Subject: Two-pole 125 A breaker for our distribution panels

We build indoor distribution panels and need a two-pole thermal-magnetic moulded case circuit breaker with fixed settings, to protect the outgoing cables. We expect to take 200,000 a year. It is a middle-priced product: sound, with no extras.

It is rated 125 A at 40 °C, 400 V, 50/60 Hz, to IEC 60947-2, category A. It must break 20 kA at 400 V and 30 kA at 240 V, trip at once at 1,250 A within 20%, and withstand an 8 kV impulse. Both poles together may give off 25 W at full load.

It stands upright on a panel, on two M4 screws 112 mm apart on its centre line, with the supply at the top. The poles are 25 mm apart. Each terminal takes a 50 mm² cable lug with an 8.4 mm hole, up to 16 mm wide and reaching 8.5 mm past the hole, tightened to 10 N m. We can spare 145 mm of height, 56 mm of width and 95 mm of depth over the handle in any position. Mass should stay under 0.7 kg.

The contacts must close at the same speed however slowly the handle is moved, and the breaker must trip even if someone holds the handle on. The handle must show a trip, and must not rest at off if the contacts have welded. A button for the yearly trip check should need less than 15 N. The handle must stand 100 N and each terminal a cable pull of 236 N. The front must be finger-safe (IP20); terminal shrouds can be a separate accessory.

The factory moulds plastics and presses metal. It cannot get tungsten or graphite contact grades. Each breaker is calibrated under current before it is closed, so any adjustment must be within reach then.

# The design

**What the ratings ask for**

Positions are u along the case from its centre (plus toward the line end) and h above the panel.

- 8 kV asks for about 8 mm of air. Lugs 16 wide at 25 pitch leave 9.
- 125 A at 3.5 A/mm² needs 36 mm² of copper in the line strap. The short moving arm, with about 29 mm² beside its pin, runs at 4.3 A/mm².
- Width is the tight limit: 56 mm, of which the pole pitch takes 25.
- A fault must open the contacts without waiting for a hand, and the arc must go away from the mechanism.

**Fitting two poles and one mechanism into 56 mm**

| Choice | Taken | Alternative | Why it loses |
|---|---|---|---|
| Place of mechanism | Over the left pole's arm, driving both poles by a crossbar | A bay of its own | 50.8 + 19.2 frame + 4.2 wall = 74 mm wide; limit 56 |
| Breaks per pole | One | Two in series | A second chute with its screens adds 18.5: 148.5 mm high; limit 145 |
| Line conductor | U under the fixed contact | Straight from the terminal | Its current would drive the arc toward the mechanism |
| Heating of bimetal | Separate brass heater | Current through the strip | 4.7 mΩ × 125² = 73 W a pole; limit 25 W for both |
| Closing | Spring toggle | Handle linked to the contacts | Speed would follow the hand |

Each bay is 20.8 wide. The line contact and chute fill one end, the trip unit the other.

**A toggle that ignores the hand**

The handle sits on a steel yoke that rocks in notches of the frame. Two springs run from the yoke to the knee of a toggle. The upper links (16.3 mm) hang from a latched cradle; the lower links (13.6 mm) push the crossbar's 20 mm crank. When the spring line crosses the upper links' pivot, the toggle snaps straight. It stops 2.4° past centre, with the upper links' heels on the cradle's spacers.

The crossbar turns 25°, which leaves 13.4 mm between the tips at their nearest edges. The arm gives 8° against its contact spring: 20 × sin 8° = 2.8 mm of overtravel for wear. The contact spring gives 13 N/mm × 2.9 mm × 8.5/20 = 16 N at the tip nominally; I expect about 11 N after play and braid stiffness.

Each main spring has a rate of 11.6 N/mm and peaks at about 79 N. With the contacts closed, the knee lies 7.5 mm to the line side of the yoke's pivot. If the tips weld, the toggle can fold only until the arm's overtravel is used up, and the knee is then still about 2.8 mm ahead. The springs therefore pull a released handle back to on.

**Letting go**

A released cradle flies to its stop pin, which also strikes the upper links and folds the toggle. That works with the handle held on. The cradle's nose is held by a latch, and the latch by a catch on the trip bar with a bite of 1.1 mm. At a radius of 11.95 mm the bar must turn 5.3°. The button moves 1.3 mm, 0.3 of it free; the other 1.0 mm, pressed 5.8 mm from the bar's axis, turns the bar about 10°.

*Overload.* The heater is 10 × 2 brass, 0.22 mΩ, so it gives 125² × 0.22 mΩ = 3.4 W. The bimetal's screw moves 0.027 mm/K. It needs a 0.7 gap plus 18.5 × tan 5.3° = 2.4 mm, or 90 K. I estimate a rise of 63 K at 1.05 times the rating and 102 K at 1.3 times.

*Short circuit.* The heater is one turn through a steel yoke. The armature's spring holds 42 N mm/rad × 60° = 44 N mm. The estimated pull passes that near 1,150 A.

**Steering the arc**

The U sends current outward under the fixed tip and back along the arm, so the field drives the arc toward the line end. There, eight steel plates 1.2 thick, with gaps of 1.7, split and cool it. Gas leaves through a slotted baffle and vents at the line end. A fibre barrier astride the arm screens the mechanism.

**Keeping live metal from fingers and panel**

The yoke may be live, so handle, crossbar and trip bar are insulators. Base and cover overlap by 5 mm at the joint. The M3 screws that hold the live parts come from the back, sunk and covered by a stuck-on sheet. Dovetails at the ends take phase barriers and shrouds.

**Materials and processes at 200,000 a year**

| Pieces | Material | Process | What it asks of the shape |
|---|---|---|---|
| Base, main cover, crossbar, loop supports | BMC, which does not melt near hot straps | Compression moulding | 0.5° draft; side cores for cross holes |
| Front cover, side strip | PC V0 | Injection moulding | Walls near 2 |
| Handle; button; trip bar | PA6-GF30 V0; PA6 V0; PBT-GF30 V0 | Injection moulding | Cored grip, draft |
| Line straps, arms | Copper ETP, silvered | Stamping | Inside bends from 0.8 of thickness |
| Load straps | Brass C260, silvered | Stamping | Heater, terminal and armature ears in one blank |
| Frame, yoke, latch, magnet parts, arc plates, washers | Steel DC01; yoke and latch case-hardened | Stamping | Extruded collars for threads in the frame |
| Cradle, links | 16MnCr5, case-hardened | Stamping | Flat profiles |
| Catch; bimetals | Stainless 301; clad strip | Stamping | Flat; tapped collar on the bimetal |
| Frame pins, knee pin | 16MnCr5, case-hardened | Cold heading | Shoulders, collar, rolled grooves |
| Link rivet; armature pins | C10C; stainless 304 | Cold heading | Shoulders, riveted tails |
| Cradle spacers | Steel S235 tube | Sawing | Plain ends |
| Cheeks, baffles, barriers; back sheet | Vulcanised fibre; PC V0 | Die cutting | Flat |
| Contact tips | AgSnO2 fixed, AgNi moving | Pressing and sintering | Plain prisms; unlike grades resist welding |
| Springs | Spring steel wire | Coiling | Loops on the main springs, legs on the torsion springs |

Bought: screws, M8 bolts, nuts and spring washers, dowels for the arms, the catch's rivet, calibration screws and braid.

**Building it so that it can be calibrated open**

1. Braze the tips. Build the trip units, chutes and toggle on the bench.
2. Fit crossbar, arms, toggle, trip bar, latch, springs and yoke into the frame; weld the braids to the trip units.
3. Lower nuts, line contacts and mechanism into the base and screw from the back. Add baffles, chutes, handle and terminal bolts.
4. Calibrate under current. The screws stand at h 51.5 and the base's joint is at 33, so they are in reach. Lacquer them.
5. Fit main cover, side strip, button, front cover and back sheet.

**Check against the brief**

| Target | Verdict |
|---|---|
| 145 × 56 × 95 mm | Met: 130 × 50.8 × 85, the last with the handle square to the panel |
| Under 0.7 kg | Met: 0.63 kg |
| Panel holes, pole pitch, lug | Met: 112; 25; pocket 16.2 wide at the terminal face, reaching 8.5 past the hole, so the longest lug has only the bolt's play to spare |
| 20 kA at 400 V, 30 kA at 240 V | To be tested; no sum shows it |
| 125 A at 40 °C, overload trip | To be tested; estimated trip at about 1.23 times the rating |
| 1,250 A within 20% | To be tested; estimated 1,150 A, largely on stray flux at the poles |
| 8 kV | To be tested; estimated 8 mm from live metal to the handle window, 9.7 across open contacts by way of the arc plates |
| 25 W | To be tested; budget 20 W, of which the heaters take 6.9 |
| Closing speed free of the hand | Met by the toggle; speed to be measured |
| Trips with handle held on | To be tested; crossbar estimated to turn at least 23° of 25 |
| Handle shows a trip, not off when welded | Met in geometry; to be tested with friction |
| Button under 15 N | To be tested; estimated under 10 N |
| Handle 100 N | To be tested; at the reset stop the grip sees 100 × 12.8 / 78 = 16 MPa, but the window wall is not worked out, and must be before release |
| Cable pull 236 N | To be tested; on the load strap's keys 236 / (2 × 1.5 × 1.8) = 44 MPa |
| 10 N m at terminals | To be tested; nuts sit in hexagon pockets |
| IP20 front | To be tested; terminals stay open until shrouds are fitted |
| Calibration before closing | Met |
| Contact grades | Met; silver-tungsten on silver-graphite would be my choice if it could be had |
| Middle price | Not costed |

Weak spots, the last two still open:

- Closing takes only an estimated 8 to 10 N, which feels light. The forward knee that gives a true handle position costs this force, and there is no room for stronger springs.
- The main springs' loops reach an estimated 1,440 MPa, so their life needs testing. IEC 60947-2 asks for 8,000 operations from a 125 A breaker, 1,000 of them with current. The wire's grade must first be fixed and the loops' fatigue worked out; if they fall short, they need a shape that bends the wire less.
- Nothing holds an arm that a fault has thrown open. The toggle must follow within about 10 ms. Its time has yet to be worked out; if it is slower, the arm needs a catch to hold it open, which isn't in the model.

design.py (build123d, millimetres) builds the pieces and their assembly, and ends with product, the parts list, where each made piece names the folder of its shop programs. Its other words: bodies: what moves as one, the first standing still; joins: how the copies of a body hold; joints: a tree, each at 0 in the pose drawn; after: joints that move first; stops: copies that meet at the end of a range; loops: pins that close a linkage; followers: pushed along until they touch; springs: their two ends; order: each copy with the way it comes from, and how far; show: about six seconds of the product at work; stands: false if it is held, hung or bolted down; mounted: what a wall, door or bench holds; yearly: how many are made in a year; spec: the ratings, loads, sizes and flows of such a product; turn: leaves its place by turning; tools: tool points with their payload; harnesses: wires and cables with their ends, holds and runs, cut to length. Part 1 of 2:

FILE: design.py
"""Two-pole thermal-magnetic moulded case circuit breaker, 125 A, standing tripped.

Pieces are drawn as the breaker lies on its back: x across the poles, u (y) toward the line end, h (z) up from the panel.
Angles turn about x, from u toward h.
"""
from math import acos, atan2, cos, degrees, radians, sin

from build123d import *


# Case
LENGTH, WIDTH, PITCH, DRAFT = 130, 50.8, 25, 0.5  # widest at the joint, where two walls overlap
POLES = LEFT, RIGHT = -PITCH / 2, PITCH / 2
DECK, STEP, FACE, RIM = 58, 63, 67.5, 70  # heights of main cover, front cover's two steps and handle surround
FLOOR, PAD, SPLIT, WALL = 3.2, 6, 33, 2  # floor, its screw pads, the joint of base and cover, plain walls
BAY_X, BAY_U = 10.4, 48  # half width and half length of a pole's bay
LIP, LIP_T, SIDE_LIP_U, SPIGOT_W = 5, 1.2, 60, 7.1  # overlap of base and cover at the walls and round the screws
UPSTAND, UPSTAND_X, UPSTAND_U = 5, 23.9, 23.4  # overlap of main cover and side strip beside the live yoke
POCKET_X, POCKET_U = 7.2, 51.1  # terminal pocket: half width, inner end
LUG_X, LUG_U = 8.2, 49.3  # the same in the base, for a lug 16 wide with a nose of 8.5
MOUNT_U, MOUNT_WELL, MOUNT_SEAT = 56, 7.7, 41.5  # M4 cheese head screws, ISO 273 holes; they clamp the cover too
DOVETAIL_U = 61.4
STEP_U, FACE_U, RIM_U, SEAM = 42.5, 29.5, 25.7, 0.2
FRONT_X, RIM_X = 25.1, -0.6
WINDOW_X, WINDOW_U = 7.6, (-11.8, 21.7)
FRONT_SCREW_U, FRONT_SCREW_SEAT = 34.6, 60.4
CASE_SCREW_U, CASE_SCREW_SEAT, CASE_WELL = 48.3, 16, 7.7
BUTTON_X, BUTTON_U, BUTTON_D, DISH_R, BUTTON_STROKE = 10.5, -20.2, 6.5, 12, 1.3
FLANGE_D, FLANGE_H, STEM_D, STEM_GAP, GUIDE_H = 8.5, FACE - WALL - 1, 3.1, 0.3, 42  # of the button
PEG_X, PEG_U, PEG_D = -18, 37, 2  # pegs of the side strip
SHEET_X, SHEET_T, SHEET_SEAT, SCREW_SEAT = 23.5, 1.2, 1.4, 4.4  # rigid back sheet and the live screws under it
VENTS, VENT_W = (39.5, 43.5, 47.5, 51.5), 12

# Current path
BOLT_U, TERMINAL, WASHER_T, LOCK_T = 57.8, 24, 1.2, 2  # M8 terminal for a narrow 50 mm2 lug
NUT_AF, NUT_T, KEY_X, KEY_U = 13, 6.8, 5.6, (51, 53.4)  # its nut; notches in the strap, on keys of the base
STRAP_W, STRAP_T, STRAP_R, STRAP_END, RISER_U = 14.4, 2.5, 2, 64.6, 47.6
LOOP_U, RUNNER_U, STRAP_SCREW_U, COLLAR_H = 27.5, 40.5, 36.5, 1
LOOP_TOP = PAD + 2 * (STRAP_T + STRAP_R)
TIP_U, TIP, TIP_T = 32, 8, 1.5
ARM_T, ARM_TAIL, ARM_TOP, ARM_BOTTOM, ARM_FLOOR, ARM_STOP_U = 4, -17, 5.5, -2, -8.5, 6.4
SEAT_U, SEAT_LENGTH, SEAT_D, BRAID_X = 11.5, 11, 7.6, 4.8  # seat of the contact spring; half width of the braid's way
CHUTE_U, CHUTE_X, CHUTE_TOP, CHEEK_T, GAS_WAY = (26, 42.5), 8, 41.3, 1, 1.5
PLATES, PLATE_T, PLATE_PITCH, PLATE_H, TAB_U, TAB_W = 8, 1.2, 2.9, 18, (29.5, 37.5), 3
SUPPORT_TOP, BAFFLE_T = LOOP_TOP - STRAP_T - 0.2, 1
BARRIER_TOP, BARRIER_TAB_H = 53.8, 35

# Mechanism: pivots (u, h) with the breaker on
# While the tips touch, the knee stays ahead of the yoke's pivot: with welded contacts the handle springs back to on.
CROSSBAR, ARM_PIN, KNEE, LINK_PIN = Vector(-8, 18), Vector(12, 18), Vector(8.7, 31.2), Vector(4.1, 46.8)
CRADLE, YOKE, LATCH, TRIP_BAR = Vector(15.4, 38), Vector(1.2, 34.5), Vector(-19, 38), Vector(-26, 33)
HOOK, RESET_PIN = Vector(0, 28.3), Vector(-8.5, 18)  # on the yoke, from its pivot
ON, TRIPPED, OFF, RESET = -25.7, -12, 12, 15.4  # lean of the handle; the ends of its window stop it
THROW, OVERTRAVEL, KICK, KICKER = 19.5, 2.5, 3, (143, 113)  # cradle: latched to tripped, past the latch, until the kicker strikes; headings of its cam
OPENING, WIPE, BLOW_OPEN = 25, 8, 25  # crossbar; arm on the crossbar when closed (2.8 mm at the tip), and blown open
LATCH_BACK, LATCH_SPARE, BAR_BACK, BAR_STROKE = 7.5, 2.6, -1.1, 10  # latch: tripped, past latched; trip bar: tripped, pushed
STEEL_T, STEEL_R, PIN_D, HOLE_D, HEAD_D, HEAD_T, SHOULDER = 1.2, 0.8, 3, 3.15, 4.5, 0.45, 0.4
FRAME_X, BRIDGES, JOURNAL_D = 9.6, ((-22.5, -14.7), (11.2, 19)), 10
FOOT_R, YOKE_R, YOKE_TOP, YOKE_FRONT, YOKE_REAR = 2.5, 1.4, (-4.4, 4.4), 87, 118  # foot and bends; top plate from and to; headings of the legs' edges
CRADLE_T, BOSS_R, LINK_T, EYE_R, COLLAR_D, UPPER_X, LOWER_X = 1.5, 3.3, 0.8, 2.4, 4.4, 0.85, 2.1
RIVET_HOLE, RIVET_SINK = 2.3, 3.1  # in the upper links, countersunk 90 degrees
NOSE_R, NOSE_H, LIP_U, LATCH_X = 31, 45, -13.7, 8.15
CATCH_T, BITE, CATCH_W, CATCH_KEY, CATCH_H, RIVET_H = 0.8, 1.1, 5.4, 1.2, NOSE_H - TRIP_BAR.Y - 0.05, 6.5
SPRING_X, SPRING_WIRE, GROOVE_W, GROOVE_D, EYE_D, SPACER_D, SPACER_WALL = 5.05, 1.2, 1.35, 2.4, 3.1, 4.2, 0.5
SKIRT_R, SKIRT_X, SKIRT_T, SKIRT_ARC, GRIP_R, GRIP_W = 33.7, 9.9, 1.8, 50.5, 50.5, 12.4
HANDLE_PEG_D = 2.6
SHAFT_D, PADDLE_T, PADDLE_U, PADDLE_X, PADDLE_H, LEVER_T = 4.4, 1.8, -6.4, (4.6, 7), (14, 20.5), 2.4

# Trip unit
HEATER_W, HEATER_T, HEATER_R, HEATER_TOP, HEATER_SCREW_U, HEATER_END = 10, 2, 1.6, 40, -34.5, -24.5
HEATER_U = HEATER_T + 2 * HEATER_R - RISER_U  # its back face
BIMETAL_U, BIMETAL_T, BIMETAL_W, BIMETAL_H, LAP_H, ADJUST_H = HEATER_U + HEATER_T, 1, 8.5, (10.5, 55), 15.5, 51.5
MAGNET_X, MAGNET_T, MAGNET_R, POLE_U, POLE_H = 8.5, 2, 1, -38.1, (12.5, 26)
EAR_X = HEATER_W / 2 + HEATER_R + HEATER_T
ARMATURE, ARMATURE_T, SMALL_PIN_D, SMALL_HOLE_D, PULL_IN = Vector(-34, 34.5), 1.5, 2.5, 2.65, 13  # degrees of gap: it pulls in from about 1150 A
ADJUST_COLLAR, ADJUST_LENGTH, ADJUST_GAP, WARP = 0.9, 8, 0.7, 5  # the calibration screw; degrees that the bimetal leans at 1.3 x 125 A

SUB = Mode.SUBTRACT


def polar(length, angle):
    return Vector(length * cos(radians(angle)), length * sin(radians(angle)))


def turned(point, angle, about=Vector()):
    return about + (Vector(point) - about).rotate(Axis.Z, angle)


def heading(vector):
    return degrees(atan2(vector.Y, vector.X))


def knee(link_pin, arm_pin):
    """Where the links meet with the toggle folded."""
    span = link_pin - arm_pin
    fold = acos((LOWER_LINK**2 + span.length**2 - UPPER_LINK**2) / (2 * LOWER_LINK * span.length))
    return arm_pin + polar(LOWER_LINK, heading(span) + degrees(fold))


UPPER_LINK, LOWER_LINK, CRANK = (LINK_PIN - KNEE).length, (KNEE - ARM_PIN).length, (ARM_PIN - CROSSBAR).length
ARM_PIN_OPEN, LINK_PIN_TRIPPED = turned(ARM_PIN, OPENING, CROSSBAR), turned(LINK_PIN, -THROW, CRADLE)
KNEE_TRIPPED, HOOK_TRIPPED = knee(LINK_PIN_TRIPPED, ARM_PIN_OPEN), YOKE + turned(HOOK, TRIPPED)
CRADLE_BACK, LINK_ON, LINK_TRIPPED = heading(LINK_PIN - CRADLE) - 90, heading(LINK_PIN - KNEE), heading(LINK_PIN_TRIPPED - KNEE_TRIPPED)
STOP_PIN = turned(CRADLE + polar(6.2, CRADLE_BACK + 90) + polar(BOSS_R + PIN_D / 2, CRADLE_BACK), -THROW, CRADLE)  # also the kicker
SPRING_LEAN = heading(HOOK_TRIPPED - KNEE_TRIPPED)
SPRING_FOOT = KNEE_TRIPPED - polar((GROOVE_D + SPRING_WIRE) / 2, SPRING_LEAN)
BASE_SCREWS = [*[(LEFT, sum(bridge) / 2) for bridge in BRIDGES], *[(x, u) for x in POLES for u in (STRAP_SCREW_U, HEATER_SCREW_U)]]
TERMINALS = [(x, end * BOLT_U) for end in (1, -1) for x in POLES]
UNDER_STRAP = {BOLT_U: TERMINAL - STRAP_T, -BOLT_U: TERMINAL - HEATER_T}

# Coil springs: outside diameter, wire, coils, fitted and free length
MAIN_SPRING = 6, SPRING_WIRE, 16, round((HOOK_TRIPPED - SPRING_FOOT).length + 0.9, 1), 28.8
CONTACT_SPRING = 7, 1, 3.5, SEAT_LENGTH, 12.7
BUTTON_SPRING = 5.4, 0.4, 4, FLANGE_H - DECK, 9.5

# Torsion springs: wire, coil radius, coil from x to x, each leg's heading and length, their hooks, degrees of preload
LATCH_COIL = 0.6, 2, (-3.6, 4.1), ((182.4, 10.6), (151, 8.7)), (0, 0), 100
ARMATURE_COIL = 0.8, 1.9, (-4, 4), ((79.2, 8), (313, 7)), (2.4, 4.6), 60
COIL_TURNS, HOOK_R = 8, 1


def outline(*corners):
    """A face through corners (a, b) or (a, b, radius)."""
    with BuildSketch() as sketch:
        Polygon(*[corner[:2] for corner in corners], align=None)
        for corner in corners:
            if corner[2:]:
                fillet(sketch.vertices().sort_by_distance((*corner[:2], 0))[0], corner[2])
    return sketch.sketch


def corner(point, *radius):
    return (point.X, point.Y, *radius)


def mirrored(*corners):
    """Corners of the right half, and those of the left half after them."""
    return [*corners, *[(-a, *rest) for a, *rest in reversed(corners) if a]]


def side(face, x0, x1, mode=Mode.ADD):
    """A side view (u, h), extruded across."""
    return extrude(Plane.YZ.offset(x0) * face, x1 - x0, dir=(1, 0, 0), mode=mode)


def drafted(plan, h0, h1, mode=Mode.ADD, taper=DRAFT):
    """A plan view, extruded from h0 and narrowing toward h1."""
    start, solids = Plane.XY.offset(h0), []
    for face in plan.faces():
        solid = Solid.extrude(start * face, (0, 0, h1 - h0))
        walls = solid.faces().filter_by(lambda wall: abs(wall.normal_at().Z) < 0.5)
        solids.append(solid.draft(walls, start, taper if h1 > h0 else -taper) if taper else solid)
    add(solids, mode=mode)


def block(xs, us, h0, h1, radius=0, mode=Mode.ADD, taper=DRAFT):
    with BuildSketch() as plan, Locations((sum(xs) / 2, sum(us) / 2)):
        size = abs(xs[1] - xs[0]), abs(us[1] - us[0])
        RectangleRounded(*size, radius) if radius else Rectangle(*size)
    drafted(plan.sketch, h0, h1, mode, taper)


def post(places, d, h0, h1, mode=Mode.ADD, taper=DRAFT):
    with BuildSketch() as plan, Locations(*places):
        Circle(d / 2)
    drafted(plan.sketch, h0, h1, mode, taper)


def rod(centre, d, x0, x1, mode=Mode.ADD):
    """A cylinder across, about the point (u, h)."""
    return extrude(Plane.YZ.offset(x0) * Pos(centre) * Face(Wire.make_circle(d / 2)), x1 - x0, mode=mode)


def about(middle, half):
    return middle - half, middle + half


def channel(plane, half, web, leg, t=STEEL_T, r=STEEL_R):
    """A long U of strip, twice `half` wide outside, with its web's outside at `web` and its legs' ends at `leg`."""
    inner = web + t * (1 if leg > web else -1)
    return extrude(plane * outline(*mirrored((half, web, r + t), (half, leg), (half - t, leg), (half - t, inner, r))), 70, both=True)


def pin_holes(centre, d, half):
    """For a shouldered pin: its body passes the left wall, its tail the right one."""
    rod(centre, d, -half, 0, SUB)
    rod(centre, d - 2 * SHOULDER, 0, half, SUB)


def tapped_collar(u, t=STEEL_T):
    post([(0, u)], 3 + t, PAD + t, PAD + t + COLLAR_H, taper=0)
    post([(0, u)], 3, PAD, PAD + t + COLLAR_H, SUB, 0)  # M3


# ---------------------------------------------------------------- case
def case_plan(pockets=False):
    """The case at its joint, with dovetails for phase barriers and terminal shrouds."""
    x, u, (x0, x1) = WIDTH / 2, LENGTH / 2, about(RIGHT, POCKET_X)
    pocket = [(x0, u, 0.9), (x0, POCKET_U, 2.3), (x1, POCKET_U, 2.3), (x1, u, 0.9)] * pockets
    end = [(2.1, DOVETAIL_U, 0.4), (1.4, u, 0.7), *pocket, (x - 1.3, u, 0.7), (x - 2, DOVETAIL_U, 0.4), (x, DOVETAIL_U, 0.7)]
    return outline(*mirrored(*[(a, -b, r) for a, b, r in end], *reversed(end)))


def bay(x, h1, mode=SUB):
    block(about(x, BAY_X), about(0, BAY_U), SPLIT, h1, 1, mode)


def tongue(play=0, mode=Mode.ADD):
    """Between the poles, with a spigot round the two screws at each end."""
    with BuildSketch() as plan, GridLocations(0, MOUNT_U + CASE_SCREW_U, 1, 2):
        SlotCenterToCenter(MOUNT_U - CASE_SCREW_U, SPIGOT_W + 2 * play, rotation=90)
    drafted(plan.sketch, SPLIT, SPLIT + LIP, mode)
    block(about(0, 0.65 + play), about(0, CASE_SCREW_U - 3), SPLIT, SPLIT + LIP, mode=mode)


def hexagon(across):
    return outline(*[corner(polar(across / 3**0.5, angle)) for angle in range(0, 360, 60)])


def terminal_pockets(mode=SUB):
    """Room for lug, nut and bolt in the base."""
    for x, u in TERMINALS:
        end, pad = u / BOLT_U, UNDER_STRAP[u]
        block(about(x, LUG_X), (end * (BAY_U - 4), end * 90), SPLIT, pad, mode=mode)
        drafted(Pos(x, u) * hexagon(NUT_AF + 0.35), pad, pad - NUT_T, mode)
        block(about(x, 4.4), (u, end * 90), pad, pad - NUT_T, mode=mode)
        post([(x, u)], 9, pad - NUT_T, 8, mode)


def make_base():
    pad, case_screws = UNDER_STRAP[BOLT_U], [(0, u) for u in about(0, CASE_SCREW_U)]
    with BuildPart() as part:
        drafted(case_plan(), SPLIT, 0)
        for x in POLES:
            bay(x, PAD)
            block(about(x, 8.2), (BRIDGES[0][1] + 1, BRIDGES[1][0] - 0.5), PAD, FLOOR, 1, SUB)  # room for the crossbar
            block(about(x, BAY_X + 0.5), (19.6, 22.4), PAD, 13.5)  # creepage rib
            for wall in (-1, 1):
                ribs = x + wall * 8.2, x + wall * (BAY_X + 0.5)
                block(ribs, (21, CHUTE_U[0] - BAFFLE_T - 0.1), PAD, SPLIT - 3)  # hold barrier, chute and baffle
                block(ribs, (CHUTE_U[1] + BAFFLE_T + 0.1, BAY_U + 0.5), PAD, pad - 1)
                block(ribs, about(CROSSBAR.X, JOURNAL_D / 2 - 0.3), PAD, CROSSBAR.Y - 3.5)  # crossbar seats
        for wall in (-1, 1):  # guides that keep the yoke's feet in the frame
            block((LEFT + wall * (FRAME_X + 0.15), LEFT + wall * (BAY_X + 0.5)), about(YOKE.X, 2), PAD, SPLIT)
        block((RIGHT + 8.4, RIGHT + BAY_X + 0.5), about(TRIP_BAR.X, 3.9), PAD, SPLIT)  # the trip bar's outer bearing
        post(case_screws, CASE_WELL + 2.5, PAD, SPLIT)
        terminal_pockets()
        for x, u in TERMINALS:
            end = u / BOLT_U
            for wall in (-1, 1):  # keys that take the cable's pull and the bolt's torque
                block((x + wall * (KEY_X + 0.1), x + wall * (LUG_X + 0.5)), (end * (KEY_U[0] + 0.08), end * (KEY_U[1] - 0.08)), UNDER_STRAP[u], TERMINAL - 0.2)
            block(about(x, 6), (end * 54, end * 62.5), 0, 5.5, 1.5, SUB)  # cored
        for x in POLES:
            block(about(x, STRAP_W / 2 + 0.15), (BAY_U - 2, RISER_U + STRAP_R + 0.1), pad, pad - STRAP_R, mode=SUB)
        for wall in (-1, 1):  # lips on the side walls
            block((wall * (RIGHT + BAY_X), wall * (RIGHT + BAY_X + LIP_T)), about(0, SIDE_LIP_U), SPLIT, SPLIT + LIP)
        tongue()
        block(about(0, 3), about(CROSSBAR.X, JOURNAL_D / 2 + 0.25), SPLIT + LIP + 1, CROSSBAR.Y, mode=SUB)
        block(about(0, 3), about(TRIP_BAR.X, 3.8), SPLIT + LIP + 1, SPLIT, mode=SUB)
        rod(CROSSBAR, JOURNAL_D + 0.2, LEFT - BAY_X + 0.2, RIGHT + BAY_X - 0.2, SUB)
        rod(TRIP_BAR, SHAFT_D + 0.3, -3, RIGHT + BAY_X - 0.1, SUB)
        post([(0, u) for u in about(0, MOUNT_U)], 5.2, 0, SPLIT + LIP, SUB)
        post(case_screws, CASE_WELL, 0, CASE_SCREW_SEAT, SUB)
        post(case_screws, 4.3, CASE_SCREW_SEAT, SPLIT + LIP, SUB)
        post(BASE_SCREWS, 6.4, 0, SCREW_SEAT, SUB)
        post(BASE_SCREWS, 3.6, SCREW_SEAT, PAD, SUB)
        block(about(0, SHEET_X + 0.25), about(0, CASE_SCREW_U + 0.25), 0, SHEET_SEAT, 2, SUB)
    return part.part


def vents(u0, u1, mode=Mode.ADD):
    slots = [Pos(x, h) * Face(Wire.make_rect(VENT_W, 2)) for x in POLES for h in VENTS]
    return extrude([Plane.XZ.offset(-u0) * slot for slot in slots], u1 - u0, dir=(0, 1, 0), mode=mode)


def make_main_cover():
    roof = DECK - WALL
    with BuildPart() as part:
        drafted(case_plan(pockets=True), SPLIT, DECK)
        fillet(part.faces().sort_by(Axis.Z)[-1].edges(), 0.4)
        for x in POLES:
            bay(x, roof)
            for wall in (-1, 1):  # ribs that hold the chute down
                block((x + wall * (CHUTE_X - 0.5), x + wall * (BAY_X + 0.5)), (36, CHUTE_U[1] - 0.2), roof, CHUTE_TOP + 0.1)
        for x, u in TERMINALS:  # tongues that close the bays over the straps
            block(about(x, LUG_X - 0.2), (u / BOLT_U * BAY_U, u / BOLT_U * LUG_U), SPLIT, TERMINAL + (0.3 if u > 0 else 0.7))
        post([(0, u) for u in about(0, CASE_SCREW_U)], SPIGOT_W + 3.2, roof, SPLIT)
        post([(0, u) for u in about(0, FRONT_SCREW_U)], 6.2, roof, 47)
        tongue(0.15, SUB)
        for wall in (-1, 1):  # rebates
            block((wall * (RIGHT + BAY_X - 1), wall * (RIGHT + BAY_X + LIP_T + 0.1)), about(0, SIDE_LIP_U + 0.2), SPLIT, SPLIT + LIP + 0.2, mode=SUB)
        block(about(0, 2.1), about(CROSSBAR.X, JOURNAL_D / 2 + 0.05), SPLIT + LIP + 0.2, CROSSBAR.Y + 2)  # closes the crossbar's slot
        block(about(0, 2.1), about(TRIP_BAR.X, 3.6), SPLIT + LIP + 0.2, SPLIT)  # caps of the trip bar's bearings
        block((RIGHT + 8.2, RIGHT + BAY_X + 0.5), about(TRIP_BAR.X, 4), roof, SPLIT + LIP + 0.2)
        block((RIGHT + 8.5, RIGHT + BAY_X - 0.2), about(TRIP_BAR.X, 3.7), SPLIT + LIP + 0.2, SPLIT)
        rod(CROSSBAR, JOURNAL_D + 0.3, -3, 3, SUB)
        rod(TRIP_BAR, SHAFT_D + 0.3, -3, RIGHT + BAY_X, SUB)
        block(about(LEFT, BAY_X), about(YOKE.X, 26.9), SPLIT, DECK, 1, SUB)  # handle opening
        block((-UPSTAND_X, 1.25 - UPSTAND_X), about(0, UPSTAND_U), DECK - 0.5, DECK + UPSTAND)
        post([(0, u) for u in about(0, MOUNT_U)], MOUNT_WELL, DECK, MOUNT_SEAT, SUB)
        post([(0, u) for u in about(0, MOUNT_U)], 4.6, SPLIT + LIP, MOUNT_SEAT, SUB)
        post([(0, u) for u in about(0, CASE_SCREW_U)], 2.95, SPLIT + LIP, roof - 0.5, SUB)
        post([(0, u) for u in about(0, FRONT_SCREW_U)], 2.4, DECK, 49.5, SUB, 0)
        post([(PEG_X, u) for u in about(0, PEG_U)], PEG_D + 0.15, DECK, roof, SUB, 0)
        post([(BUTTON_X, BUTTON_U)], STEM_D + 3, roof, GUIDE_H)  # guide for the button's stem
        post([(BUTTON_X, BUTTON_U)], STEM_D + 0.25, DECK, GUIDE_H, SUB)
        vents(BAY_U - 1, POCKET_U + 1, SUB)
    return part.part


def stepped(inset=0):
    """The two steps of the front, over the whole width; with an inset, the hollow under them."""
    with BuildPart() as part:
        for half, top in ((STEP_U, STEP), (FACE_U, FACE)):
            block(about(0, FRONT_X - inset), about(0, half - inset), DECK, top - inset)
        noses = [edge for edge in part.edges().filter_by(Axis.X) if edge.center().Z > (STEP + FACE) / 2 - inset or (edge.center().Z > DECK + 1 and abs(edge.center().Y) > FACE_U + 1)]
        fillet(noses, 0.8 if inset else 1.3)
        if not inset:
            flanks = part.faces().sort_by(Axis.X)
            fillet([edge for flank in (flanks[0], flanks[-1]) for edge in flank.edges() if edge.center().Z > DECK + 1], 0.7)
    return part.part


def window(mode=SUB):
    u0, u1 = WINDOW_U
    mouths = [Pos(0, 0, h) * outline(*[(LEFT + x, u) for x, u in mirrored((half, a), (half, b))]) for h, half, a, b in ((RIM, WINDOW_X, u0, u1), (DECK, WINDOW_X - 0.15, u0 + 1.4, u1 - 3.4))]
    loft(mouths, ruled=True, mode=mode)


def skirt_room(mode=SUB):
    return rod(YOKE, 2 * (SKIRT_R + 0.3), LEFT - BAY_X, LEFT + SKIRT_X + 0.4, mode)


def make_front_cover():
    shell, hollow = stepped(), stepped(WALL)
    screws = [(0, u) for u in about(0, FRONT_SCREW_U)]
    with BuildPart() as part:
        add(shell)
        block((LEFT + SEAM, 40), about(0, 50), DECK, RIM, mode=Mode.INTERSECT)
        block((-FRONT_X + 0.1, RIM_X), about(0, RIM_U), FACE, RIM, 2.5)  # handle surround
        fillet(part.faces().sort_by(Axis.Z)[-1].edges(), 0.5)
        add(split(hollow, Plane.YZ.offset(LEFT + SEAM + WALL).rotated((0, DRAFT, 0)), mode=Mode.PRIVATE), mode=SUB)
        block((-WIDTH, LEFT + 2 * WALL), about(0, RIM_U), DECK, FACE, mode=SUB)  # room for the side strip
        block((WALL - FRONT_X, RIM_X - WALL), (WALL - RIM_U, WINDOW_U[0] - WALL), DECK, RIM - WALL, mode=SUB)  # cored
        block(about(LEFT, WINDOW_X + 1.8), (WINDOW_U[0] - 1.8, WINDOW_U[1] + 1), FACE, DECK + 1)  # walls of the window
        post(screws, 10, STEP - WALL, DECK)
        block((-UPSTAND_X - 0.1, LEFT - BAY_X + 0.3), about(0, UPSTAND_U - 0.8), FACE, FACE + 1.1, mode=SUB)  # groove for the strip's tongue
        skirt_room()
        window()
        post(screws, 7, STEP, FRONT_SCREW_SEAT, SUB, 8)
        post(screws, 3.3, FRONT_SCREW_SEAT, DECK, SUB)
        post([(BUTTON_X, BUTTON_U)], BUTTON_D + 0.3, FACE, FACE - WALL, SUB, 0)
        block((1.6, 22.6), about(0, RIM_U + 0.2), FACE, FACE - 0.3, 1.5, SUB)  # field for the ratings
        block(about(LEFT, WINDOW_X - 0.1), (-22, -14.8), RIM, RIM - 0.3, 1.5, SUB)  # field for the current
        with BuildSketch(Plane.XY.offset(RIM)):  # ticks of the handle: on, tripped, off
            with Locations((-3, 17.1)):
                Rectangle(0.6, 3.2)
            with Locations((-3, 10.4)):
                Rectangle(2.4, 0.6)
            with Locations((-3, -5.5)):
                SlotOverall(3.3, 2.1, rotation=90)
                SlotOverall(2.3, 1.1, rotation=90, mode=SUB)
        extrude(amount=-0.5, mode=SUB)
    return part.part


def make_side_strip():
    shell, hollow = stepped(), stepped(WALL - 0.2)
    pegs = [(PEG_X, u) for u in about(0, PEG_U)]
    with BuildPart() as part:
        add(shell)
        block((-40, LEFT - SEAM), about(0, 50), DECK, RIM, mode=Mode.INTERSECT)
        add(split(hollow, Plane.YZ.offset(LEFT - SEAM - 1.6).rotated((0, -DRAFT, 0)), Keep.BOTTOM, mode=Mode.PRIVATE), mode=SUB)
        block((LEFT - BAY_X, 0), about(0, RIM_U - 2), DECK, RIM, mode=SUB)  # under the surround
        block((-UPSTAND_X - 0.1, 0), about(0, UPSTAND_U + 0.2), DECK, DECK + UPSTAND + 0.2, mode=SUB)  # rebate and tongue
        skirt_room()
        block((-UPSTAND_X, LEFT - BAY_X), about(0, UPSTAND_U - 1), FACE - 0.1, FACE + 1)
        post(pegs, PEG_D + 0.05, STEP - 1, DECK - 1.8)
    return part.part


def make_back_sheet():
    with BuildPart() as part:
        block(about(0, SHEET_X), about(0, CASE_SCREW_U), 0, SHEET_T, 2, taper=0)
        post([(0, u) for u in about(0, CASE_SCREW_U)], CASE_WELL, 0, SHEET_T, SUB, 0)
    return part.part


def make_handle():
    """About the yoke's pivot."""
    top, (rear, front) = HOOK.Y, YOKE_TOP
    with BuildPart() as grip:
        with BuildSketch(Plane.XY.offset(SKIRT_R - 1)):
            RectangleRounded(GRIP_W + 0.4, 6.4, 1.4)
        extrude(amount=GRIP_R - SKIRT_R + 1, taper=1.2)
        fillet(grip.faces().sort_by(Axis.Z)[-1].edges(), 1)
    with BuildPart() as part:
        rod((0, 0), 2 * SKIRT_R, -SKIRT_X, SKIRT_X)
        rod((0, 0), 2 * (SKIRT_R - SKIRT_T), -SKIRT_X, SKIRT_X, SUB)
        side(outline((0, 0), corner(polar(60, 90 - SKIRT_ARC)), corner(polar(60, 90 + SKIRT_ARC))), -SKIRT_X, SKIRT_X, Mode.INTERSECT)
        add(grip.part)
        for u in (rear - 0.95, front + 0.95):  # ribs astride the live yoke, which lies 8 mm of air from the window
            block(about(0, 5), about(u, 0.9), SKIRT_R - SKIRT_T, top - STEEL_T - 0.4)
        block(about(0, 1.4), (rear - 0.5, front + 0.5), SKIRT_R - SKIRT_T + 0.3, top)
        post([(0, 0)], HANDLE_PEG_D - 0.2, top, top - 1.8)
        for x in (-3.1, 3.1):  # cored
            block(about(x, 1.5), about(0, 1.3), top, GRIP_R - 2.5, 0.5, SUB)
        side(Pos(polar(SKIRT_R, 106.5)) * Rot(0, 0, 45) * Face(Wire.make_rect(0.3, 0.3)), -SKIRT_X, SKIRT_X, SUB)  # line on the skirt
        side(Rot(0, 0, 7.5) * Pos(0, SKIRT_R - 0.35) * Face(Wire.make_rect(3.2, 1)), 5.4, WINDOW_X - 0.4)  # index beside the grip
    return part.part


def make_button():
    flange = FACE - WALL
    with BuildPart() as part:
        post([(0, 0)], BUTTON_D, flange, FACE + 0.6)
        fillet(part.faces().sort_by(Axis.Z)[-1].edges(), 0.7)
        with Locations(Pos(0, 0, FACE + 0.35 + DISH_R) * Rot(90, 0, 0)):
            Sphere(DISH_R, mode=SUB)
        post([(0, 0)], FLANGE_D, flange, FLANGE_H)  # flange and stem
        post([(0, 0)], 4.2, FLANGE_H, DECK + BUTTON_STROKE)
        post([(0, 0)], STEM_D, DECK + BUTTON_STROKE, TRIP_BAR.Y + LEVER_T / 2 + STEM_GAP)
        fillet(part.faces().sort_by(Axis.Z)[0].edges(), 1.2)
    return part.part


# ---------------------------------------------------------------- current path, about the middle of a pole
def terminal_cuts(end):
    """The bolt's hole and the notches for the keys."""
    post([(0, end * BOLT_U)], 8.4, TERMINAL, TERMINAL - STRAP_T, SUB, 0)
    for edge in (-1, 1):
        block((edge * KEY_X, edge * STRAP_W), [end * u for u in KEY_U], TERMINAL, TERMINAL - STRAP_T, mode=SUB, taper=0)


def hairpin(centre, r, t, angle):
    """A bend of 180 degrees that bulges toward `angle`."""
    with BuildSketch() as ring:
        Circle(r + t)
        Circle(r, mode=SUB)
        split(bisect_by=Plane.YZ)
    return Pos(centre) * Rot(0, 0, angle) * ring.sketch


def make_line_strap():
    t, r, inner = STRAP_T, STRAP_R, RISER_U - STRAP_T
    with BuildSketch() as view:
        add(outline((STRAP_END, TERMINAL), (inner, TERMINAL, r + t), (inner, PAD + t, r), (LOOP_U, PAD + t), (LOOP_U, PAD), (RISER_U, PAD, r + t), (RISER_U, TERMINAL - t, r), (STRAP_END, TERMINAL - t)))
        add(outline((LOOP_U, LOOP_TOP - t), (RUNNER_U, LOOP_TOP - t), (RUNNER_U, LOOP_TOP), (LOOP_U, LOOP_TOP)))
        add(hairpin((LOOP_U, PAD + t + r), r, t, 180))
    with BuildPart() as part:
        side(view.sketch, -STRAP_W / 2, STRAP_W / 2)
        terminal_cuts(1)
        tapped_collar(STRAP_SCREW_U, t)
    return part.part


def make_load_strap():
    """Brass, narrowed to a heater of 0.22 milliohm. Its ears carry the armature, which rests on their fingers, clear of all steel."""
    t, r, back, top = HEATER_T, HEATER_R, HEATER_U, HEATER_TOP
    low, high, front = ARMATURE.Y - 3.5, ARMATURE.Y + 3.3, ARMATURE.X + 3
    rest = [ARMATURE + turned((POLE_U + ARMATURE_T - ARMATURE.X, h), PULL_IN) for h in (-3, -11.5)]
    with BuildSketch() as view:
        add(outline((-STRAP_END, TERMINAL - t), (t - RISER_U, TERMINAL - t, r + t), (t - RISER_U, top), (-RISER_U, top), (-RISER_U, TERMINAL, r), (-STRAP_END, TERMINAL)))
        add(hairpin((back - r, top), r, t, 90))
        add(outline((back, top), (back, PAD, r + t), (HEATER_END, PAD), (HEATER_END, PAD + t), (back + t, PAD + t, r), (back + t, top)))
    with BuildPart() as part:
        channel(Plane.XY, EAR_X, back, 0, t, r)
        side(outline((back, low), (rest[0].X, low, 1), corner(rest[1], 1), (front, rest[1].Y, 1), (front, high, 2.5), (back, high)), -EAR_X, EAR_X, Mode.INTERSECT)
        pin_holes(ARMATURE, SMALL_HOLE_D, EAR_X)
        side(view.sketch, -HEATER_W / 2, HEATER_W / 2)
        block(about(0, STRAP_W / 2), (-STRAP_END, -RISER_U - r), TERMINAL, TERMINAL - t, taper=0)
        terminal_cuts(-1)
        post([(0, HEATER_SCREW_U)], 3, PAD, PAD + t, SUB, 0)  # M3
    return part.part


def make_loop_support():
    with BuildPart() as part:
        block(about(0, BAY_X - 0.45), (LOOP_U + 0.6, CHUTE_U[1] + 0.6), SUPPORT_TOP, PAD + STRAP_T, 1)
        block(about(0, BAY_X), about(STRAP_SCREW_U, 3.1), PAD + STRAP_T, PAD + STRAP_T + COLLAR_H + 0.5, mode=SUB)  # slides over the collar
    return part.part


def contact_tip(width):
    """An unlike pair, against welding, each backed with fine silver for the braze."""
    with BuildPart() as part:
        block(about(0, width / 2), about(0, TIP / 2), 0, TIP_T, 0.6, taper=0)
    return part.part


def make_fixed_tip():
    return contact_tip(TIP)


def make_moving_tip():
    return contact_tip(ARM_T)


TIP_SEAT = turned(Vector(TIP_U, LOOP_TOP + 2 * TIP_T) - ARM_PIN, -WIPE)


def make_moving_arm():
    """About its pin."""
    heel, toe = TIP_SEAT - polar(TIP / 2 + 1, -WIPE), TIP_SEAT + polar(TIP / 2 + 0.8, -WIPE)
    dip = (14.5, ARM_TOP, 4), (9.7, ARM_TOP - 1.3, 4), (4, ARM_TOP, 4)  # under the cradle's boss
    with BuildPart() as part:
        side(outline((ARM_TAIL, ARM_BOTTOM, 0.5), (-4.4, ARM_BOTTOM, 1), (-2.8, -5, 3), (4, -5, 4), corner(heel, 3), corner(toe, 0.8), (toe.X - 2, ARM_TOP, 2), *dip, (ARM_TAIL, ARM_TOP, 0.5)), -ARM_T / 2, ARM_T / 2)
        rod((0, 0), 3.2, -ARM_T, ARM_T, SUB)
    return part.part


def tail_room(x, mode=SUB):
    """Under the crossbar's stop for the arm, and behind it for the braid."""
    block(about(x, ARM_T / 2 + 0.35), (0, ARM_STOP_U + 0.1), -15, ARM_TOP, mode=mode)
    block(about(x, BRAID_X), (-10, CRANK + ARM_TAIL + 0.6), -15, ARM_TOP + 1, mode=mode)


def spring_room(x, mode=SUB):
    block(about(x, ARM_T / 2 + 0.35), (ARM_STOP_U - 0.2, CRANK - 3), 10, ARM_FLOOR, mode=mode)
    post([(x, SEAT_U)], SEAT_D + 0.2, 10, ARM_BOTTOM - SEAT_LENGTH, mode)
    if x == LEFT:  # for the lower links
        block(about(x, LOWER_X + LINK_T + 0.3), (SEAT_U, CRANK - 3), 10, -1, mode=mode)


def make_crossbar():
    """About its axis, with the cranks toward +u."""
    low, high, front = ARM_BOTTOM - SEAT_LENGTH - 1.3, ARM_TOP + 3.7, SEAT_U + SEAT_D / 2 + 1.3
    view = outline((-6, 0), (-5.5, high, 3.5), (3.5, high, 3), (8, ARM_TOP + 0.5, 2), (CRANK + 3.8, 3.6, 3), (CRANK + 4.1, 0), (CRANK + 3.8, -4, 3), (front + 0.5, -4.5, 2), (front, low, 1.5), (4, low, 1.5))
    with BuildPart() as part:
        side(view, LEFT - 9, RIGHT + 9)
        with BuildPart(mode=Mode.INTERSECT):
            for x in POLES:
                for h in (-15, 15):
                    block(about(x, 8.1), (-10, 30), 0, h)
        rod((0, 0), JOURNAL_D, *about(0, WIDTH / 2))
        with BuildPart(mode=Mode.INTERSECT):
            for h in (-15, 15):
                block(about(0, RIGHT + BAY_X - 0.45), (-10, 30), 0, h)
        for x, half in ((LEFT, LOWER_X + LINK_T + 0.2), (RIGHT, ARM_T / 2 + 0.2)):
            tail_room(x)
            spring_room(x)
            for h in (-15, 15):
                block(about(x, half), (front, 30), 0, h, mode=SUB, taper=-DRAFT)
            rod((CRANK, 0), EYE_D, x - 9, x + 9, SUB)
    return part.part


def make_arc_plate(blank=False):
    """Its tabs are spread outside the cheeks; as a blank, they are still tapered."""
    u0, u1, neck, spread, head = CHUTE_U[0], CHUTE_U[1] - GAS_WAY, CHUTE_X + CHEEK_T, 4 / 3, 0.5
    half = [(CHUTE_X, TAB_W / 2), (neck, TAB_W / 2), (neck + 0.75, TAB_W / 2 - 0.3)] if blank else [(CHUTE_X, TAB_W / 2), (neck, TAB_W / 2), (neck, TAB_W / 2 * spread), (neck + head, TAB_W / 2 * spread)]
    tabs = [(x, u + end * offset) for u in TAB_U for end in (-1, 1) for x, offset in half[::-end]]
    with BuildPart() as part:
        extrude(outline(*mirrored((0, u1 - 1.6, 2), (3.2, TIP_U + 5.5, 2), (4.5, u0, 0.6), (CHUTE_X, u0, 0.6), *tabs, (CHUTE_X, u1, 0.6))), PLATE_T, dir=(0, 0, 1))
    return part.part


def make_cheek():
    with BuildPart() as part:
        with BuildSketch(Plane.YZ):
            with Locations((sum(CHUTE_U) / 2, (SUPPORT_TOP + CHUTE_TOP) / 2)):
                RectangleRounded(CHUTE_U[1] - CHUTE_U[0], CHUTE_TOP - SUPPORT_TOP, 1)
            with Locations((CHUTE_U[0], BARRIER_TAB_H)):  # holds the barrier down
                RectangleRounded(5, 4, 0.5)
            with Locations(*[(u, PLATE_H + PLATE_T / 2 + n * PLATE_PITCH) for u in TAB_U for n in range(PLATES)]):
                Rectangle(TAB_W + 0.2, PLATE_T + 0.2, mode=SUB)
        extrude(amount=CHEEK_T)
    return part.part


def make_baffle():
    height = DECK - WALL - 0.1 - SUPPORT_TOP
    with BuildPart() as part:
        with BuildSketch(Plane.XZ.offset(-CHUTE_U[1])), Locations((0, SUPPORT_TOP + height / 2)):
            RectangleRounded(2 * BAY_X - 0.8, height, 1)
            with Locations((0, 7.8)), GridLocations(0, 6.2, 1, 4):  # blind where the line strap rises behind it
                SlotOverall(VENT_W, 3.1, mode=SUB)
        extrude(amount=-BAFFLE_T)
    return part.part


def make_barrier():
    """Between the chute and the mechanism, astride the arm."""
    with BuildPart() as part:
        with BuildSketch(Plane.XZ.offset(-CHUTE_U[0])):
            add(outline(*mirrored((BAY_X - 0.4, BARRIER_TOP, 1), (BAY_X - 0.4, LOOP_TOP, 1), (ARM_T / 2 + 0.7, LOOP_TOP, 1), (ARM_T / 2 + 0.7, CHUTE_TOP, 1))))
            with Locations((0, BARRIER_TAB_H)), GridLocations(2 * BAY_X, 0, 2, 1):
                Rectangle(2 * (BAY_X - CHUTE_X + 0.1), 4.2, mode=SUB)
        extrude(amount=BAFFLE_T)
    return part.part


def make_clamp_washer():
    with BuildPart() as part:
        block(about(0, POCKET_X - 0.2), about(0, 6.6), 0, WASHER_T, 1.5, taper=0)
        post([(0, 0)], 8.4, 0, WASHER_T, SUB, 0)
    return part.part


# ---------------------------------------------------------------- mechanism
def yoke_edge(lean, edge, length):
    """A point on the front or rear edge of the yoke's leg, from its pivot."""
    return turned(polar(FOOT_R, edge + (-90 if edge == YOKE_FRONT else 90)) + polar(length, edge), lean)


def make_frame():
    (b0, b1), (b2, b3) = BRIDGES
    relief, arch, lug, top = PAD + 3, CROSSBAR.Y - 1.5, about(TRIP_BAR.Y, 5), STOP_PIN.Y + 3.5
    notch = [corner(YOKE + yoke_edge(*at), *radius) for at, radius in (((ON - 1.5, YOKE_FRONT, 18.5), [1.5]), ((ON - 1.5, YOKE_FRONT, 0), []), ((RESET + 1.5, YOKE_REAR, 0), []), ((RESET + 1.5, YOKE_REAR, 13), [1.5]))]
    view = outline((b0, PAD), (b1, PAD), (b1, arch, 0.6), (0, arch, 3), (b2, relief, 0.6), (b2, PAD), (b3, PAD), (b3, relief, 1), (15.5, 12.5, 2), (15.5, 27, 5), (b3, 33, 5), (b3, top, 2), *notch,
                   (-22, LATCH.Y + 4, 2), (-24, lug[1], 1), (TRIP_BAR.X - 3.2, lug[1], 1), (TRIP_BAR.X - 3.2, lug[0], 1), (b0, lug[0], 2))
    with BuildSketch() as cuts:
        with Locations(TRIP_BAR):
            Circle(HOLE_D / 2)
        with Locations(YOKE):
            Circle(FOOT_R + 0.08)
        SlotCenterPoint(CROSSBAR - (0, 6), CROSSBAR, JOURNAL_D + 0.2)
        SlotArc(Edge.make_circle(CRANK, Plane(CROSSBAR), -2, OPENING - degrees(0.15 / CRANK)), PIN_D + 0.3)
    with BuildSketch() as fork:
        SlotCenterPoint(TRIP_BAR - (4, 0), TRIP_BAR, SHAFT_D + 0.2)
    with BuildPart() as part:
        channel(Plane.XZ, FRAME_X, PAD, 60)
        side(view, -FRAME_X, FRAME_X, Mode.INTERSECT)
        block((5.5, FRAME_X), (b0, b1), PAD, relief, mode=SUB, taper=0)  # the rear foot is bent from the left wall; the right one stands on the floor
        block((FRAME_X - STEEL_T, FRAME_X), (b0, b1), PAD, relief, taper=0)
        side(cuts.sketch, -FRAME_X, FRAME_X, SUB)
        side(fork.sketch, 0, FRAME_X, SUB)
        for centre in (CRADLE, STOP_PIN, LATCH):
            pin_holes(centre, HOLE_D, FRAME_X)
        for bridge in BRIDGES:
            tapped_collar(sum(bridge) / 2)
    return part.part


def make_yoke():
    """About its pivot."""
    top, (rear, front) = HOOK.Y, YOKE_TOP
    with BuildSketch() as view:
        add(outline(corner(yoke_edge(0, YOKE_FRONT, 0)), corner(yoke_edge(0, YOKE_FRONT, 20), 5), (front, top - 4.5), (front, top), (rear, top), (rear, top - 4.8, 1), corner(yoke_edge(0, YOKE_REAR, 23.5), 3), corner(yoke_edge(0, YOKE_REAR, 0))))
        Circle(FOOT_R)
    with BuildPart() as part:
        channel(Plane.XZ, FRAME_X, top, -5, r=YOKE_R)
        side(view.sketch, -FRAME_X, FRAME_X, Mode.INTERSECT)
        pin_holes(RESET_PIN, HOLE_D, FRAME_X)
        post([(0, 0)], HANDLE_PEG_D, top, top - STEEL_T, SUB, 0)
        with BuildSketch(Plane.XY.offset(top)), Locations((0, HOOK.X)), GridLocations(2 * SPRING_X, 4.2, 2, 2):  # for the springs' loops
            RectangleRounded(GROOVE_W, 2.3, 0.3)
        extrude(amount=-STEEL_T, mode=SUB)
    return part.part


def make_cradle():
    """About its pivot, latched."""
    pin = [turned(YOKE + turned(RESET_PIN, lean), back, CRADLE) for lean, back in ((TRIPPED, THROW), (RESET, -OVERTRAVEL))]
    cam = heading(pin[1] - pin[0])
    horn = pin[0] + polar(PIN_D / 2, cam + 90)
    nose = Vector(CRADLE.X - (NOSE_R**2 - (NOSE_H - CRADLE.Y) ** 2) ** 0.5, NOSE_H)
    heel = turned(nose, THROW + OVERTRAVEL, CRADLE)
    with BuildSketch() as view:
        add(outline(corner(CRADLE + polar(BOSS_R, CRADLE_BACK)), corner(LINK_PIN + polar(BOSS_R, CRADLE_BACK)), corner(LINK_PIN + polar(BOSS_R, 165)), corner(horn - polar(2, cam), 1.2), corner(horn + polar(7.4, cam), 0.8),
                    (LIP_U - 1.4, NOSE_H + 5.2, 0.8), (LIP_U + 0.9, NOSE_H + 2.8, 1), (LIP_U + 0.45, NOSE_H), corner(nose), corner(heel), (heel.X + 4, heel.Y, 2), (-5, 37.5, 3), (4, 40.5, 5), corner(CRADLE - polar(BOSS_R, CRADLE_BACK))))
        with Locations(CRADLE, LINK_PIN):
            Circle(BOSS_R)
        with BuildLine():
            RadiusArc(heel, nose, NOSE_R)
            Line(nose, heel)
        make_face()
        with Locations(CRADLE, LINK_PIN):
            Circle(HOLE_D / 2, mode=SUB)
    with BuildPart() as part:
        side(Pos(-CRADLE) * view.sketch, -CRADLE_T / 2, CRADLE_T / 2)
    return part.part


def make_upper_link(hand=-1):
    """About the link rivet, with the breaker on: its heel lies on the cradle's spacer. As the cradle rises, the stop pin strikes its nose and folds the toggle."""
    eye, heel = KNEE - LINK_PIN, CRADLE - LINK_PIN - polar(SPACER_D / 2, 25)
    nose = turned(STOP_PIN, KICK, CRADLE) - LINK_PIN + polar(PIN_D / 2, KICKER[0] + 90) - polar(1, KICKER[0])
    hollow = nose + polar(3.3, KICKER[0])
    with BuildSketch() as view:
        SlotCenterPoint(eye / 2, eye, 2 * EYE_R)
        Circle(BOSS_R - 0.3)
        add(outline(corner(eye), corner(eye + polar(EYE_R, -30)), corner(heel - polar(1.4, 115), 1), corner(heel + polar(3, 115), 2.5),
                    corner(nose, 0.5), corner(hollow, 8), corner(hollow + polar(5, KICKER[1]), 1.5), (0, BOSS_R - 0.3)))
    with BuildPart() as part:
        side(view.sketch, *about(hand * (UPPER_X + LINK_T / 2), LINK_T / 2))
        rod(eye, EYE_D, -FRAME_X, FRAME_X, SUB)
        revolve(rivet_section(RIVET_HOLE), Axis.X, mode=SUB)
    return part.part


def make_right_upper_link():
    return make_upper_link(1)


def make_lower_link():
    with BuildPart() as part:
        with BuildSketch(Plane.YZ), Locations((LOWER_LINK / 2, 0)):
            SlotCenterToCenter(LOWER_LINK, 2 * EYE_R)
            with GridLocations(LOWER_LINK, 0, 2, 1):
                Circle(EYE_D / 2, mode=SUB)
        extrude(amount=LINK_T / 2, both=True)
    return part.part


def make_latch():
    """About its pivot, engaged: its web's front edge holds the cradle, and its tail lies on the catch until that moves under the window."""
    web, lip, edge = NOSE_H - LATCH.Y, LIP_U - LATCH.X, TRIP_BAR.X - CATCH_T / 2 + BITE - LATCH.X
    with BuildPart() as part:
        channel(Plane.XZ, LATCH_X, web + STEEL_T, -5)
        side(outline((-3.4, -3.4, 3.3), (3.4, -3.4, 3.3), (3.4, web + 2), (-3.4, web + 2)), -LATCH_X, LATCH_X, Mode.INTERSECT)
        block(about(0, LATCH_X - 3), (edge - 2.5, lip), web, web + STEEL_T, 0.6, taper=0)
        block(about(0, CATCH_W / 2 + 0.6), (edge, edge + 4.4), web, web + STEEL_T, 0.3, SUB, 0)
        rod((0, 0), HOLE_D, -LATCH_X, LATCH_X, SUB)
    return part.part


PADDLE_FACE = (0, 0), (0, SHAFT_D / 2), (PADDLE_U, PADDLE_H[0] - 2), (PADDLE_U, PADDLE_H[1])

def make_trip_bar():
    """About its axis, latched. Bimetals and armatures push its paddles toward the line end; the button presses its lever."""
    rest = LATCH - TRIP_BAR
    with BuildPart() as part:
        for x in POLES:
            side(outline(*PADDLE_FACE, *[(u - PADDLE_T, h) for u, h in reversed(PADDLE_FACE)]), *about(x, PADDLE_X[1]))
        block(about(LEFT, PADDLE_X[0]), (-10, 0), 0, PADDLE_H[0], mode=SUB, taper=0)
        rod((0, 0), SHAFT_D, LEFT - FRAME_X + STEEL_T + 0.2, RIGHT + BAY_X - 0.3)
        rod((0, 0), PIN_D, LEFT - FRAME_X, LEFT)
        side(outline((0, 0), (0, SHAFT_D / 2), (-4.2, SHAFT_D / 2 - 0.05), (-4.2, 0.5)), *about(LEFT, PADDLE_X[0]))  # shelf for the catch and the spring's leg
        block(about(LEFT, CATCH_W / 2), (CATCH_T / 2, SHAFT_D / 2), 0, CATCH_H - 1.4, taper=0)  # post for the catch, with a key that keeps it square on its one rivet
        block(about(LEFT, CATCH_KEY / 2), (-CATCH_T / 2, 1.5), CATCH_H - 2.4, CATCH_H - 0.05, taper=0)
        with BuildSketch(Plane.XZ.offset(1)), Locations((LEFT + sum(PADDLE_X) / 2 - 0.1, rest.Y - PIN_D / 2 - 0.95)):  # finger that rests under the latch's pin
            Rectangle(1.8, 2)
        extrude(amount=-rest.X - 2, taper=DRAFT)
        extrude(Plane.XZ * Pos(LEFT, RIVET_H) * Face(Wire.make_circle(1.05)), -SHAFT_D, mode=SUB)
        with BuildSketch(Plane.XZ), Locations((BUTTON_X, 0)):  # lever
            Rectangle(5, LEVER_T)
        extrude(amount=TRIP_BAR.X - BUTTON_U - 2.2, taper=DRAFT)
    return part.part


def make_catch():
    with BuildPart() as part:
        with BuildSketch(Plane.XZ):
            add(outline(*mirrored((CATCH_W / 2, SHAFT_D / 2, 0.4), (CATCH_W / 2, CATCH_H, 0.4), (CATCH_KEY / 2 + 0.05, CATCH_H), (CATCH_KEY / 2 + 0.05, CATCH_H - 2.6))))
            with Locations((0, RIVET_H)):
                Circle(1.05, mode=SUB)
        extrude(amount=CATCH_T / 2, both=True)
    return part.part


def riveted_pin(d, half, wall, blank):
    """Across, headed at the left. Its tail is riveted over the right wall against a shoulder; as a blank, the tail is still straight."""
    head, tail = d * HEAD_D / PIN_D, d - 2 * SHOULDER
    with BuildPart() as part:
        rod((0, 0), head, -half - HEAD_T, -half)
        rod((0, 0), d, -half, half - wall)
        rod((0, 0), tail, half - wall, half + blank * HEAD_T * (head / d) ** 2)
        if not blank:
            rod((0, 0), tail * head / d, half, half + HEAD_T)
    return part.part


def make_frame_pin(blank=False):
    return riveted_pin(PIN_D, FRAME_X, STEEL_T, blank)


def rivet_section(d):
    """Half of the link rivet's shank, with its countersunk heads."""
    end = UPPER_X + LINK_T
    return outline(*mirrored((end, 0), (end, RIVET_SINK / 2), (end - (RIVET_SINK - d) / 2, d / 2)))


def make_link_rivet(blank=False):
    """Its shoulders keep the links off the cradle, and its ends are riveted flush, clear of the springs."""
    with BuildPart() as part:
        rod((0, 0), PIN_D, -UPPER_X, UPPER_X)
        if blank:
            rod((0, 0), PIN_D - 2 * SHOULDER, *about(0, UPPER_X + LINK_T + 0.2))
        else:
            revolve(rivet_section(PIN_D - 2 * SHOULDER), Axis.X)
    return part.part


def make_armature_pin(blank=False):
    """Not magnetic, so that it leads no flux past the gap."""
    return riveted_pin(SMALL_PIN_D, EAR_X, HEATER_T, blank)


def make_knee_pin():
    with BuildPart() as part:
        rod((0, 0), PIN_D, *about(0, SPRING_X + 2))
        for x in about(0, SPRING_X):  # grooves for the springs' hooks
            rod((0, 0), PIN_D, *about(x, GROOVE_W / 2), SUB)
            rod((0, 0), GROOVE_D, *about(x, GROOVE_W / 2))
        rod((0, 0), COLLAR_D, -CRADLE_T / 2, CRADLE_T / 2)
    return part.part


def tube(outer, inner, length):
    with BuildPart() as part:
        with BuildSketch():
            Circle(outer / 2)
            Circle(inner / 2, mode=SUB)
        extrude(amount=length)
    return part.part


def make_spacer():
    return tube(SPACER_D, SPACER_D - 2 * SPACER_WALL, FRAME_X - STEEL_T - CRADLE_T / 2 - 0.15)


def coil_spring(outer, wire, coils, fitted, free):
    return tube(outer, outer - 2 * wire, fitted)


def make_main_spring():
    """Coils between two loops."""
    outer, wire, coils, fitted, free = MAIN_SPRING
    r = (outer - wire) / 2
    body = tube(outer + 0.02, outer - 2 * wire - 0.02, fitted - 4 * r + wire)
    with BuildPart() as part:
        add(Pos(0, 0, 2 * r - wire / 2) * body)
        with Locations(Plane.XZ), Locations((0, r), (0, fitted - r)):
            Torus(r, wire / 2)
        post([(r, 0)], wire - 0.1, r, fitted - r, taper=0)
        post([(0, 0)], 2 * outer, 0, fitted, Mode.INTERSECT, 0)
    return part.part


def make_contact_spring():
    return coil_spring(*CONTACT_SPRING)


def make_button_spring():
    return coil_spring(*BUTTON_SPRING)


def leg(coil, which):
    """Root, tip and hook's end (x, u, h) of a torsion spring's first or second leg, from the pin."""
    wire, radius, xs, legs, hooks, preload = coil
    (angle, length), out = legs[which], 2 * which - 1
    root = polar(radius, angle - 90 * out)
    tip = root + polar(length, angle)
    return [Vector(x, point.X, point.Y) for x, point in ((xs[which], root), (xs[which], tip), (xs[which] + out * hooks[which], tip))]


def torsion_spring(coil):
    wire, radius, (x0, x1), legs, hooks, preload = coil
    with BuildPart() as part:
        rod((0, 0), 2 * radius + wire + 0.02, x0 - wire / 2 - 0.02, x1 + wire / 2 + 0.02)
        rod((0, 0), 2 * radius - wire - 0.02, x0 - wire, x1 + wire, SUB)
        for which in (0, 1):
            root, tip, end = leg(coil, which)
            with BuildLine() as path:
                FilletPolyline(root, tip, end, radius=HOOK_R) if hooks[which] else Line(root, tip)
            with BuildSketch(Plane(root, z_dir=tip - root)):
                Circle(wire / 2)
            sweep(path=path.line)
    return part.part


def make_latch_spring():
    return torsion_spring(LATCH_COIL)


def make_armature_spring():
    return torsion_spring(ARMATURE_COIL)


# ---------------------------------------------------------------- trip unit
def make_bimetal():
    """TB20110 (DIN 1715), with the side that grows against the heater; it carries no current. Its screw moves 0.027 mm a kelvin."""
    with BuildPart() as part:
        with BuildSketch(Plane.XZ.offset(-BIMETAL_U)):
            add(outline(*mirrored(*[(BIMETAL_W / 2, h, 1) for h in BIMETAL_H])))
        extrude(amount=-BIMETAL_T)
        for d, mode in ((2.5 + BIMETAL_T, Mode.ADD), (2.5, SUB)):  # collar, tapped M2.5
            extrude(Plane.XZ.offset(-BIMETAL_U) * Pos(0, ADJUST_H) * Face(Wire.make_circle(d / 2)), -BIMETAL_T - ADJUST_COLLAR, mode=mode)
    return part.part


def make_magnet_yoke():
    with BuildPart() as part:
        channel(Plane.XY, MAGNET_X, HEATER_U - MAGNET_T, POLE_U, MAGNET_T, MAGNET_R)
        block(about(0, BAY_X), (-BAY_U, 0), *POLE_H, mode=Mode.INTERSECT, taper=0)
    return part.part
